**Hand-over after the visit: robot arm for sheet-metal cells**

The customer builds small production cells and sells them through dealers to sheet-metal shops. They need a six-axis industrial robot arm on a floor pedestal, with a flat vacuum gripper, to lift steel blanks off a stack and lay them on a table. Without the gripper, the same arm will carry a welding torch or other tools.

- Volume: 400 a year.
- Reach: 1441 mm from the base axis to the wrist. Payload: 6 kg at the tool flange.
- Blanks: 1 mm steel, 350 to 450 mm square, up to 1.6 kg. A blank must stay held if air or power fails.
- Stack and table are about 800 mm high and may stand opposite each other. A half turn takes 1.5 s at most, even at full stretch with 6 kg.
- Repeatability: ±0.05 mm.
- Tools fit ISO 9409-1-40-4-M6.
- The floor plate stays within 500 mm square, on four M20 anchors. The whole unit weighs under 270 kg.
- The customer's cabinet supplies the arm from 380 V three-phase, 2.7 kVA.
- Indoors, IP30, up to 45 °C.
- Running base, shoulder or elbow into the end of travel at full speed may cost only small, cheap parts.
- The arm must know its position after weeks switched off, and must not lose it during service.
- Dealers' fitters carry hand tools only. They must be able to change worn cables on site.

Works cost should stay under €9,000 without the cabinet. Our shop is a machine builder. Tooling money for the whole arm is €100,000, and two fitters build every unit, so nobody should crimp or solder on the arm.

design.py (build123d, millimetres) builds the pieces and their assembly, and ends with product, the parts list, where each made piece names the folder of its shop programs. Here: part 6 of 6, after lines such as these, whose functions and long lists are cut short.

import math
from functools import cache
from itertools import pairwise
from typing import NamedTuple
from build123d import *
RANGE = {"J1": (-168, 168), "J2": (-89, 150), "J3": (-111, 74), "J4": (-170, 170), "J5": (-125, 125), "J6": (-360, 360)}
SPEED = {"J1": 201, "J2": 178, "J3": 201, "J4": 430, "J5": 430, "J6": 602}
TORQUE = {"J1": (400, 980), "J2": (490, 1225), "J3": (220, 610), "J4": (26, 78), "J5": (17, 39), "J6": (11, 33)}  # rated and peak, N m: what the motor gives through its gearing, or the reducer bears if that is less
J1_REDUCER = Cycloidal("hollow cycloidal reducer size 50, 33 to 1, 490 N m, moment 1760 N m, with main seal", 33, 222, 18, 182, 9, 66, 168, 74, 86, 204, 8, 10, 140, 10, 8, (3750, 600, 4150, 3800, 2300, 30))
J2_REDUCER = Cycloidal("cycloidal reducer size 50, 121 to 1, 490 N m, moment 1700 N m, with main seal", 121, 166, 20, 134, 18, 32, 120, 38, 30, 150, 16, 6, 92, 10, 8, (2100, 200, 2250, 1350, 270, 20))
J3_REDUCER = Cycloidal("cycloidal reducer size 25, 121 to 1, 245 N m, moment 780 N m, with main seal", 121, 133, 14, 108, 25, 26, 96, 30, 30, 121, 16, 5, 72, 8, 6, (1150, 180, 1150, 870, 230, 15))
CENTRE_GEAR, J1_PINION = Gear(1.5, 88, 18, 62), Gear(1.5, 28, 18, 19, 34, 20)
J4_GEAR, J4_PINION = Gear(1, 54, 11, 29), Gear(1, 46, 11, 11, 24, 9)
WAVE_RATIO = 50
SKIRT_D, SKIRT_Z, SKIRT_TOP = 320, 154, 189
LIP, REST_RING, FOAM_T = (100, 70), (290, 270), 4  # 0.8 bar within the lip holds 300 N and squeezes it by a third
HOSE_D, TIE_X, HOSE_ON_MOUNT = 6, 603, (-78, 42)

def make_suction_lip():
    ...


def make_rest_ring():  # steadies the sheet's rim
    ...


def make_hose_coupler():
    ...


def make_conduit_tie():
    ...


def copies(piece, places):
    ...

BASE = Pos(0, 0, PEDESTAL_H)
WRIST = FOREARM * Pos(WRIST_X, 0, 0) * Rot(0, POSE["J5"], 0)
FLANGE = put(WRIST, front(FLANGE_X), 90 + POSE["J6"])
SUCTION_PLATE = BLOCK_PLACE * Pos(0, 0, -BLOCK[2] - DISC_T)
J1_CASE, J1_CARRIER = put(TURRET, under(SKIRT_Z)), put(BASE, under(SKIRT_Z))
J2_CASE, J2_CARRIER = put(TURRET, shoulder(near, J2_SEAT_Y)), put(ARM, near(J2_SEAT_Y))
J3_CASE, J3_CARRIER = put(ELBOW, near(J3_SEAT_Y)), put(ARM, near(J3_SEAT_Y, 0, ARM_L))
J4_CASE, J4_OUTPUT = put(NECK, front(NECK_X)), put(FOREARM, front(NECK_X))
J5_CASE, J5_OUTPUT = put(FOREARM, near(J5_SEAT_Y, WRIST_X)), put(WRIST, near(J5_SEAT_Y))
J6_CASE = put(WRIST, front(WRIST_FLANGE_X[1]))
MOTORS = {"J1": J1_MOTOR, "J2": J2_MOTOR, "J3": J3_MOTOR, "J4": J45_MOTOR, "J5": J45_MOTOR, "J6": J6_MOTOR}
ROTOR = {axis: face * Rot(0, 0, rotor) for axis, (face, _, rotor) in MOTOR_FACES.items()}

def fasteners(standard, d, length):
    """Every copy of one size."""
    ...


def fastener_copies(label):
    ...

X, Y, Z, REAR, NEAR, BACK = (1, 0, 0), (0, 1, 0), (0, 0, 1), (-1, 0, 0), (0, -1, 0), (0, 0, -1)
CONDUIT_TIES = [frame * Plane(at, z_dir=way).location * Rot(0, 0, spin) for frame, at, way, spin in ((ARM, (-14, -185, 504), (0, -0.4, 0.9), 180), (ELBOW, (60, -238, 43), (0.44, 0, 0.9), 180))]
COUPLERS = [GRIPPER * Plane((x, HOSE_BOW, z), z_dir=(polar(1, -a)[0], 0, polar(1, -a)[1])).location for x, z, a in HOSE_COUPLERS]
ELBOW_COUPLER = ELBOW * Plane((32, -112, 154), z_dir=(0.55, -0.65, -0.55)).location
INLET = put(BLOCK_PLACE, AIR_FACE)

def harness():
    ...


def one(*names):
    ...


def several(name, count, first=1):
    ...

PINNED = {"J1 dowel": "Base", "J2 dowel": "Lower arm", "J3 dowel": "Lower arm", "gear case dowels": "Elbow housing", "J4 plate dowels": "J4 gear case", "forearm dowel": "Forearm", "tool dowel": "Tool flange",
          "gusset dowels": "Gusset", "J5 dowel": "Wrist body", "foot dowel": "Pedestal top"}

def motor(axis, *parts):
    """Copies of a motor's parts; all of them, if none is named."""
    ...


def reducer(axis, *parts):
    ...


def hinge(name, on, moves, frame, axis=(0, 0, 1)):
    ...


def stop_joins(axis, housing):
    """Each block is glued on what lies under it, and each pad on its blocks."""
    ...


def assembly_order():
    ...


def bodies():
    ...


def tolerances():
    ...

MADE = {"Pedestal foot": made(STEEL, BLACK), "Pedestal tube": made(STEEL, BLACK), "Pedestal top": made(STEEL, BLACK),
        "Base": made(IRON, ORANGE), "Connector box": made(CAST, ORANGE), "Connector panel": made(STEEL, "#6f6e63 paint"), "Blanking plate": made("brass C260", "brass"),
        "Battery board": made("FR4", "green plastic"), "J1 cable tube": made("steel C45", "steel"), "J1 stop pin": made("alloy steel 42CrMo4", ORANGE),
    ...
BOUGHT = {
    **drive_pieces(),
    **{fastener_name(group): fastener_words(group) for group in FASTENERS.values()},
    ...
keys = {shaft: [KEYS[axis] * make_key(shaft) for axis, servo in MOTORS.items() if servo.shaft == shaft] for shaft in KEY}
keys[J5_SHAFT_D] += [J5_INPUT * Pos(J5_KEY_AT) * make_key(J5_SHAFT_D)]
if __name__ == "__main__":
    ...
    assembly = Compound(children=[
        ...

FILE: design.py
        SUCTION_PLATE * Pos(0, 0, -FOAM_T) * make_suction_lip(),  # Suction lip-1
        SUCTION_PLATE * Pos(0, 0, -FOAM_T) * make_rest_ring(),  # Rest ring-1
        *copies(make_hose_coupler(), [*COUPLERS, ELBOW_COUPLER]),  # Hose coupler
        *copies(make_conduit_tie(), CONDUIT_TIES),  # Conduit tie
        *keys[19],  # Key 6x6x32
        *keys[11],  # Key 4x4x16
        *keys[8],  # Key 3x3x12
        *fasteners("ISO4762", 3, 6),  # Cap screw M3x6
        *fasteners("ISO4762", 3, 10),  # Cap screw M3x10
        *fasteners("ISO4762", 3, 14),  # Cap screw M3x14
        *fasteners("ISO4762", 3, 16),  # Cap screw M3x16
        *fasteners("ISO4762", 3, 25),  # Cap screw M3x25
        *fasteners("ISO4762", 3, 30),  # Cap screw M3x30
        *fasteners("ISO4762", 4, 8),  # Cap screw M4x8
        *fasteners("ISO4762", 4, 10),  # Cap screw M4x10
        *fasteners("ISO4762", 4, 12),  # Cap screw M4x12
        *fasteners("ISO4762", 4, 16),  # Cap screw M4x16
        *fasteners("ISO4762", 5, 12),  # Cap screw M5x12
        *fasteners("ISO4762", 5, 20),  # Cap screw M5x20
        *fasteners("ISO4762", 5, 25),  # Cap screw M5x25
        *fasteners("ISO4762", 6, 16),  # Cap screw M6x16
        *fasteners("ISO4762", 6, 20),  # Cap screw M6x20
        *fasteners("ISO4762", 6, 30),  # Cap screw M6x30
        *fasteners("ISO4762", 8, 25),  # Cap screw M8x25
        *fasteners("ISO4762", 10, 35),  # Cap screw M10x35
        *fasteners("ISO4762", 10, 40),  # Cap screw M10x40
        *fasteners("ISO4762", 16, 40),  # Cap screw M16x40
        *fasteners("ISO7380", 4, 6),  # Button screw M4x6
        *fasteners("ISO7380", 4, 8),  # Button screw M4x8
        *fasteners("ISO7380", 5, 8),  # Button screw M5x8
        *fasteners("ISO2338", 4, 14),  # Dowel pin 4x14
        *fasteners("ISO2338", 5, 14),  # Dowel pin 5x14
        *fasteners("ISO2338", 6, 16),  # Dowel pin 6x16
        *fasteners("ISO2338", 6, 18),  # Dowel pin 6x18
        *fasteners("ISO2338", 8, 18),  # Dowel pin 8x18
        *fasteners("ISO2338", 8, 20),  # Dowel pin 8x20
        *fasteners("ISO2338", 12, 28),  # Dowel pin 12x28
        *fasteners("ISO4762 painted", 4, 10),  # Painted cap screw M4x10
        *fasteners("ISO4762 painted", 4, 12),  # Painted cap screw M4x12
        *fasteners("ISO4762 painted", 6, 16),  # Painted cap screw M6x16
        *fasteners("ISO4762 painted", 6, 35),  # Painted cap screw M6x35
        *fasteners("ISO7380 painted", 4, 10),  # Painted button screw M4x10
        *fasteners("ISO7380 painted", 5, 8),  # Painted button screw M5x8
        *fasteners("ISO7380 painted", 5, 16),  # Painted button screw M5x16
        *fasteners("ISO4762 locked", 3, 8),  # Thread lock cap screw M3x8
        *fasteners("ISO4762 locked", 3, 12),  # Thread lock cap screw M3x12
        *fasteners("ISO4762 locked", 4, 12),  # Thread lock cap screw M4x12
        *fasteners("ISO4762 locked", 4, 20),  # Thread lock cap screw M4x20
        *fasteners("ISO4762 locked", 5, 16),  # Thread lock cap screw M5x16
        *fasteners("ISO4762 locked", 6, 12),  # Thread lock cap screw M6x12
        *fasteners("ISO4762 locked", 6, 20),  # Thread lock cap screw M6x20
        *fasteners("ISO7380 locked", 4, 10),  # Thread lock button screw M4x10
        *fasteners("ISO4026 locked", 3, 4),  # Thread lock set screw M3x4
        *fasteners("ISO4026 locked", 3, 5),  # Thread lock set screw M3x5
        *fasteners("ISO4026 locked", 4, 5),  # Thread lock set screw M4x5
        *fasteners("ISO4026 locked", 5, 5),  # Thread lock set screw M5x5
        *fasteners("ISO4026 locked", 5, 10),  # Thread lock set screw M5x10
    ])

    product = {
        "name": "Six-axis industrial robot arm, 6 kg, 1441 mm, on a pedestal with a vacuum gripper",
        "yearly": 400,
        "pieces": {name: {"folder": name.lower().replace(" ", "_"), **words} for name, words in MADE.items()} | BOUGHT,
        "bodies": bodies(),
        "joins": [["Pedestal tube-1", "Pedestal foot-1", "weld"], ["Pedestal tube-1", "Pedestal top-1", "weld"], ["J1 cable tube-1", "Base-1", "press"], ["J4 hollow shaft-1", "J4 hub-1", "press"],
                  ["J1 tube seal-1", "Turret-1", "press"], ["Input seal-1", "Turret-1", "press"], ["Input seal-2", "Elbow housing-1", "press"], ["J4 seal-1", "J4 motor plate-1", "press"],
                  ["Wrist bearing inner ring-1", "Trunnion-1", "press"],
                  ["Wrist bearing outer ring-1", "Wrist body-1", "press"],  # a light push fit that can creep along its seat, since J5's reducer locates the wrist
                  *[[copy, "Base-1", "glue"] for copy in several("J1 buffer", 2)], *stop_joins("J2", "Turret-1"), *stop_joins("J3", "Elbow housing-1"),
                  *[[copy, f"{piece}-1", "press"] for name, piece in (("J1 end bush", "J1 cable tube"), ("J4 end bush", "J4 hollow shaft")) for copy in several(name, 2)],
                  ["J6 power plug-1", "Plug clip-1", "clamp"], ["J6 encoder plug-1", "Plug clip-2", "clamp"],
                  *[[pin, f"{piece}-1", "press"] for label, piece in PINNED.items() for pin in fastener_copies(label)], ["Diamond pin-1", "Pedestal top-1", "press"],
                  ["Spindle bush-1", "Cassette spindle-1", "press"], ["Neck bush-1", "Forearm-1", "press"], ["Battery-1", "Battery clip-1", "clamp"], ["Cable tie-1", "Forearm-1", "tie"],
                  ["Tie mount-1", "Forearm cover-1", "glue"], ["Hose tie-1", "Tie mount-1", "tie"], ["Suction lip-1", "Suction plate-1", "glue"], ["Rest ring-1", "Suction plate-1", "glue"]],
        # The ranges are the controller's. Just beyond them J1, J2 and J3 meet their buffers; the wrist's three axes have no stops.
        # In a crash J3's blocks stop the folded fork at 80 degrees; with J4 rolled it would touch the shoulder's breather plug at 81.
        # With the lower arm leant far forward the fork can meet the turret sooner: the controller's collision zone keeps them apart.
        "joints": [hinge("J1", "base", "turret", BASE * Pos(0, 0, SKIRT_Z - J1_REDUCER.case_h / 2)), hinge("J2", "turret", "lower arm", J2_CASE, BACK), hinge("J3", "lower arm", "elbow", J3_CASE, BACK),
                   hinge("J4", "elbow", "forearm", J4_CASE), hinge("J5", "forearm", "wrist", WRIST, Y), hinge("J6", "wrist", "flange", J6_CASE),
                   hinge("J1 input", "turret", "J1 input", J1_CASE), hinge("J4 input", "elbow", "J4 input", J4_CASE), hinge("J5 input", "forearm", "J5 input", J5_CASE, BACK),
                   *[hinge(f"{axis} rotor", link, f"{axis} rotor", ROTOR[axis]) for axis, link in zip(MOTORS, ("turret", "turret", "elbow", "elbow", "forearm", "wrist"))]],
        "couples": [{"follows": "J1 input", "drive": "J1", "ratio": J1_REDUCER.ratio, "between": reducer("J1", "input gear", "discs"), "unit": True},
                    {"follows": "J1 rotor", "drive": "J1 input", "ratio": -CENTRE_GEAR.teeth / J1_PINION.teeth, "between": one("J1 pinion", "Centre gear")},
                    {"follows": "J2 rotor", "drive": "J2", "ratio": -J2_REDUCER.ratio, "between": reducer("J2", "input gear", "discs"), "unit": True},
                    {"follows": "J3 rotor", "drive": "J3", "ratio": J3_REDUCER.ratio, "between": reducer("J3", "input gear", "discs"), "unit": True},
                    {"follows": "J4 input", "drive": "J4", "ratio": -WAVE_RATIO, "between": reducer("J4", "wave generator", "output"), "unit": True},
                    {"follows": "J4 rotor", "drive": "J4 input", "ratio": -J4_GEAR.teeth / J4_PINION.teeth, "between": one("J4 pinion", "J4 gear")},
                    {"follows": "J5 input", "drive": "J5", "ratio": -WAVE_RATIO, "between": reducer("J5", "wave generator", "output"), "unit": True},
                    {"follows": "J5 rotor", "drive": "J5 input", "between": one("Motor pulley", "Reducer pulley"), "belt": "Timing belt-1"},
                    {"follows": "J6 rotor", "drive": "J6", "ratio": -WAVE_RATIO, "between": reducer("J6", "wave generator", "output"), "unit": True}],
        "drives": [{"joint": axis, "by": motor(axis, "stator", "rotor"), "rated": rated, "peak": peak, "speed": SPEED[axis], "brake": True} for axis, (rated, peak) in TORQUE.items()],
        "tools": [{"on": "Tool flange-1", "at": tuple(FLANGE.position), "payload_kg": 6}],
        # The cabinet takes 380 V three-phase, 2.7 kVA, and holds one drive and one brake relay for each axis; its stop button cuts the drives' contactors and drops the brakes.
        # Motor rail: 540 V DC link, fused in the cabinet; 18 phases pass the power connector (500 V, 16 A a pin). Peak currents: J1 14 A, J2 16 A, on 1.5 mm2; J3 7 A, J4 and J5 3 A, J6 2 A, on 0.5 mm2.
        # Brake rail: 24 V, 3.5 A, from the cabinet's relays through the signal connector, then on a pair in each motor's power cable: J1 and J2 0.8 A, J3 0.5 A, J4 to J6 0.3 A.
        # Encoder rail: 5 V, 1 A, from the drives, through the signal connector, with one RS-485 pair for each encoder.
        # Backup rail: 3.6 V, 0.3 mA, from the battery through the battery board's fuse and diode to the signal connector, and from there in each encoder's cable.
        # J3 to J6 each have a screened power lead (4 x 0.5 and 2 x 0.25 mm2) and a screened encoder lead (3 pairs of 0.14 mm2). Where they twist, in J1 and J4, they lie loose and greased.
        # From the plugs in the forearm to those on its motor, J6's go on as two screened high-flex flat cables of 8 x 1.6 (600 V, 6 x 0.14 mm2), which only bend, and are spare parts.
        # User rail: 24 V, 2 A, from the user socket to the ejector: five cores, for its two valves and for the vacuum switch, which the controller waits for before it lifts a sheet, and on whose loss it lays the sheet down.
        # Earth: from the power connector to a bare boss in the box and another in the lower arm, each with a serrated washer; turret, elbow, forearm and wrist have it from their motors' cables.
        # Air: the orange hose feeds the ejector on the elbow, whose vacuum goes on to the gripper; the black one feeds its blow-off valve. Without 24 V it goes on sucking; without air its non-return valve holds the sheet for a time.
        # The pairs that cross from one connector's cables to the other's inside the box aren't drawn
        "cables": harness(),
        "order": assembly_order(),
        "show": [{"move": {"J1": 10, "J2": 55, "J3": -20, "J5": -34}, "seconds": 1.3}, {"move": {"J2": 30, "J3": -30, "J5": 1}, "seconds": 0.8},
                 {"move": {"J1": 185, "J4": 60, "J6": 90}, "seconds": 1.6}, {"move": {"J2": 60, "J3": -25, "J4": 0, "J5": -34, "J6": 0}, "seconds": 1.1},
                 {"move": {axis: 0 for axis in RANGE}, "seconds": 1.6}],
        "tolerances": tolerances(),
        "stands": False,
        "mounted": one("Pedestal foot"),  # on four M20 floor anchors, which belong to the site
        "spec": {"grams": 170000 + 70000 + 1700, "volts": 380, "watts": 2700, "ip": 30, "ambient": 45,
                 "flows": [{"of": "air", "bar": 0.8, "in": tuple((SUCTION_PLATE * Pos(0, 0, 1)).position), "out": tuple((INLET * Pos(0, 0, 13)).position), "bore": HOSE_D - 2}]},  # 0.8 bar under the room's pressure
    }
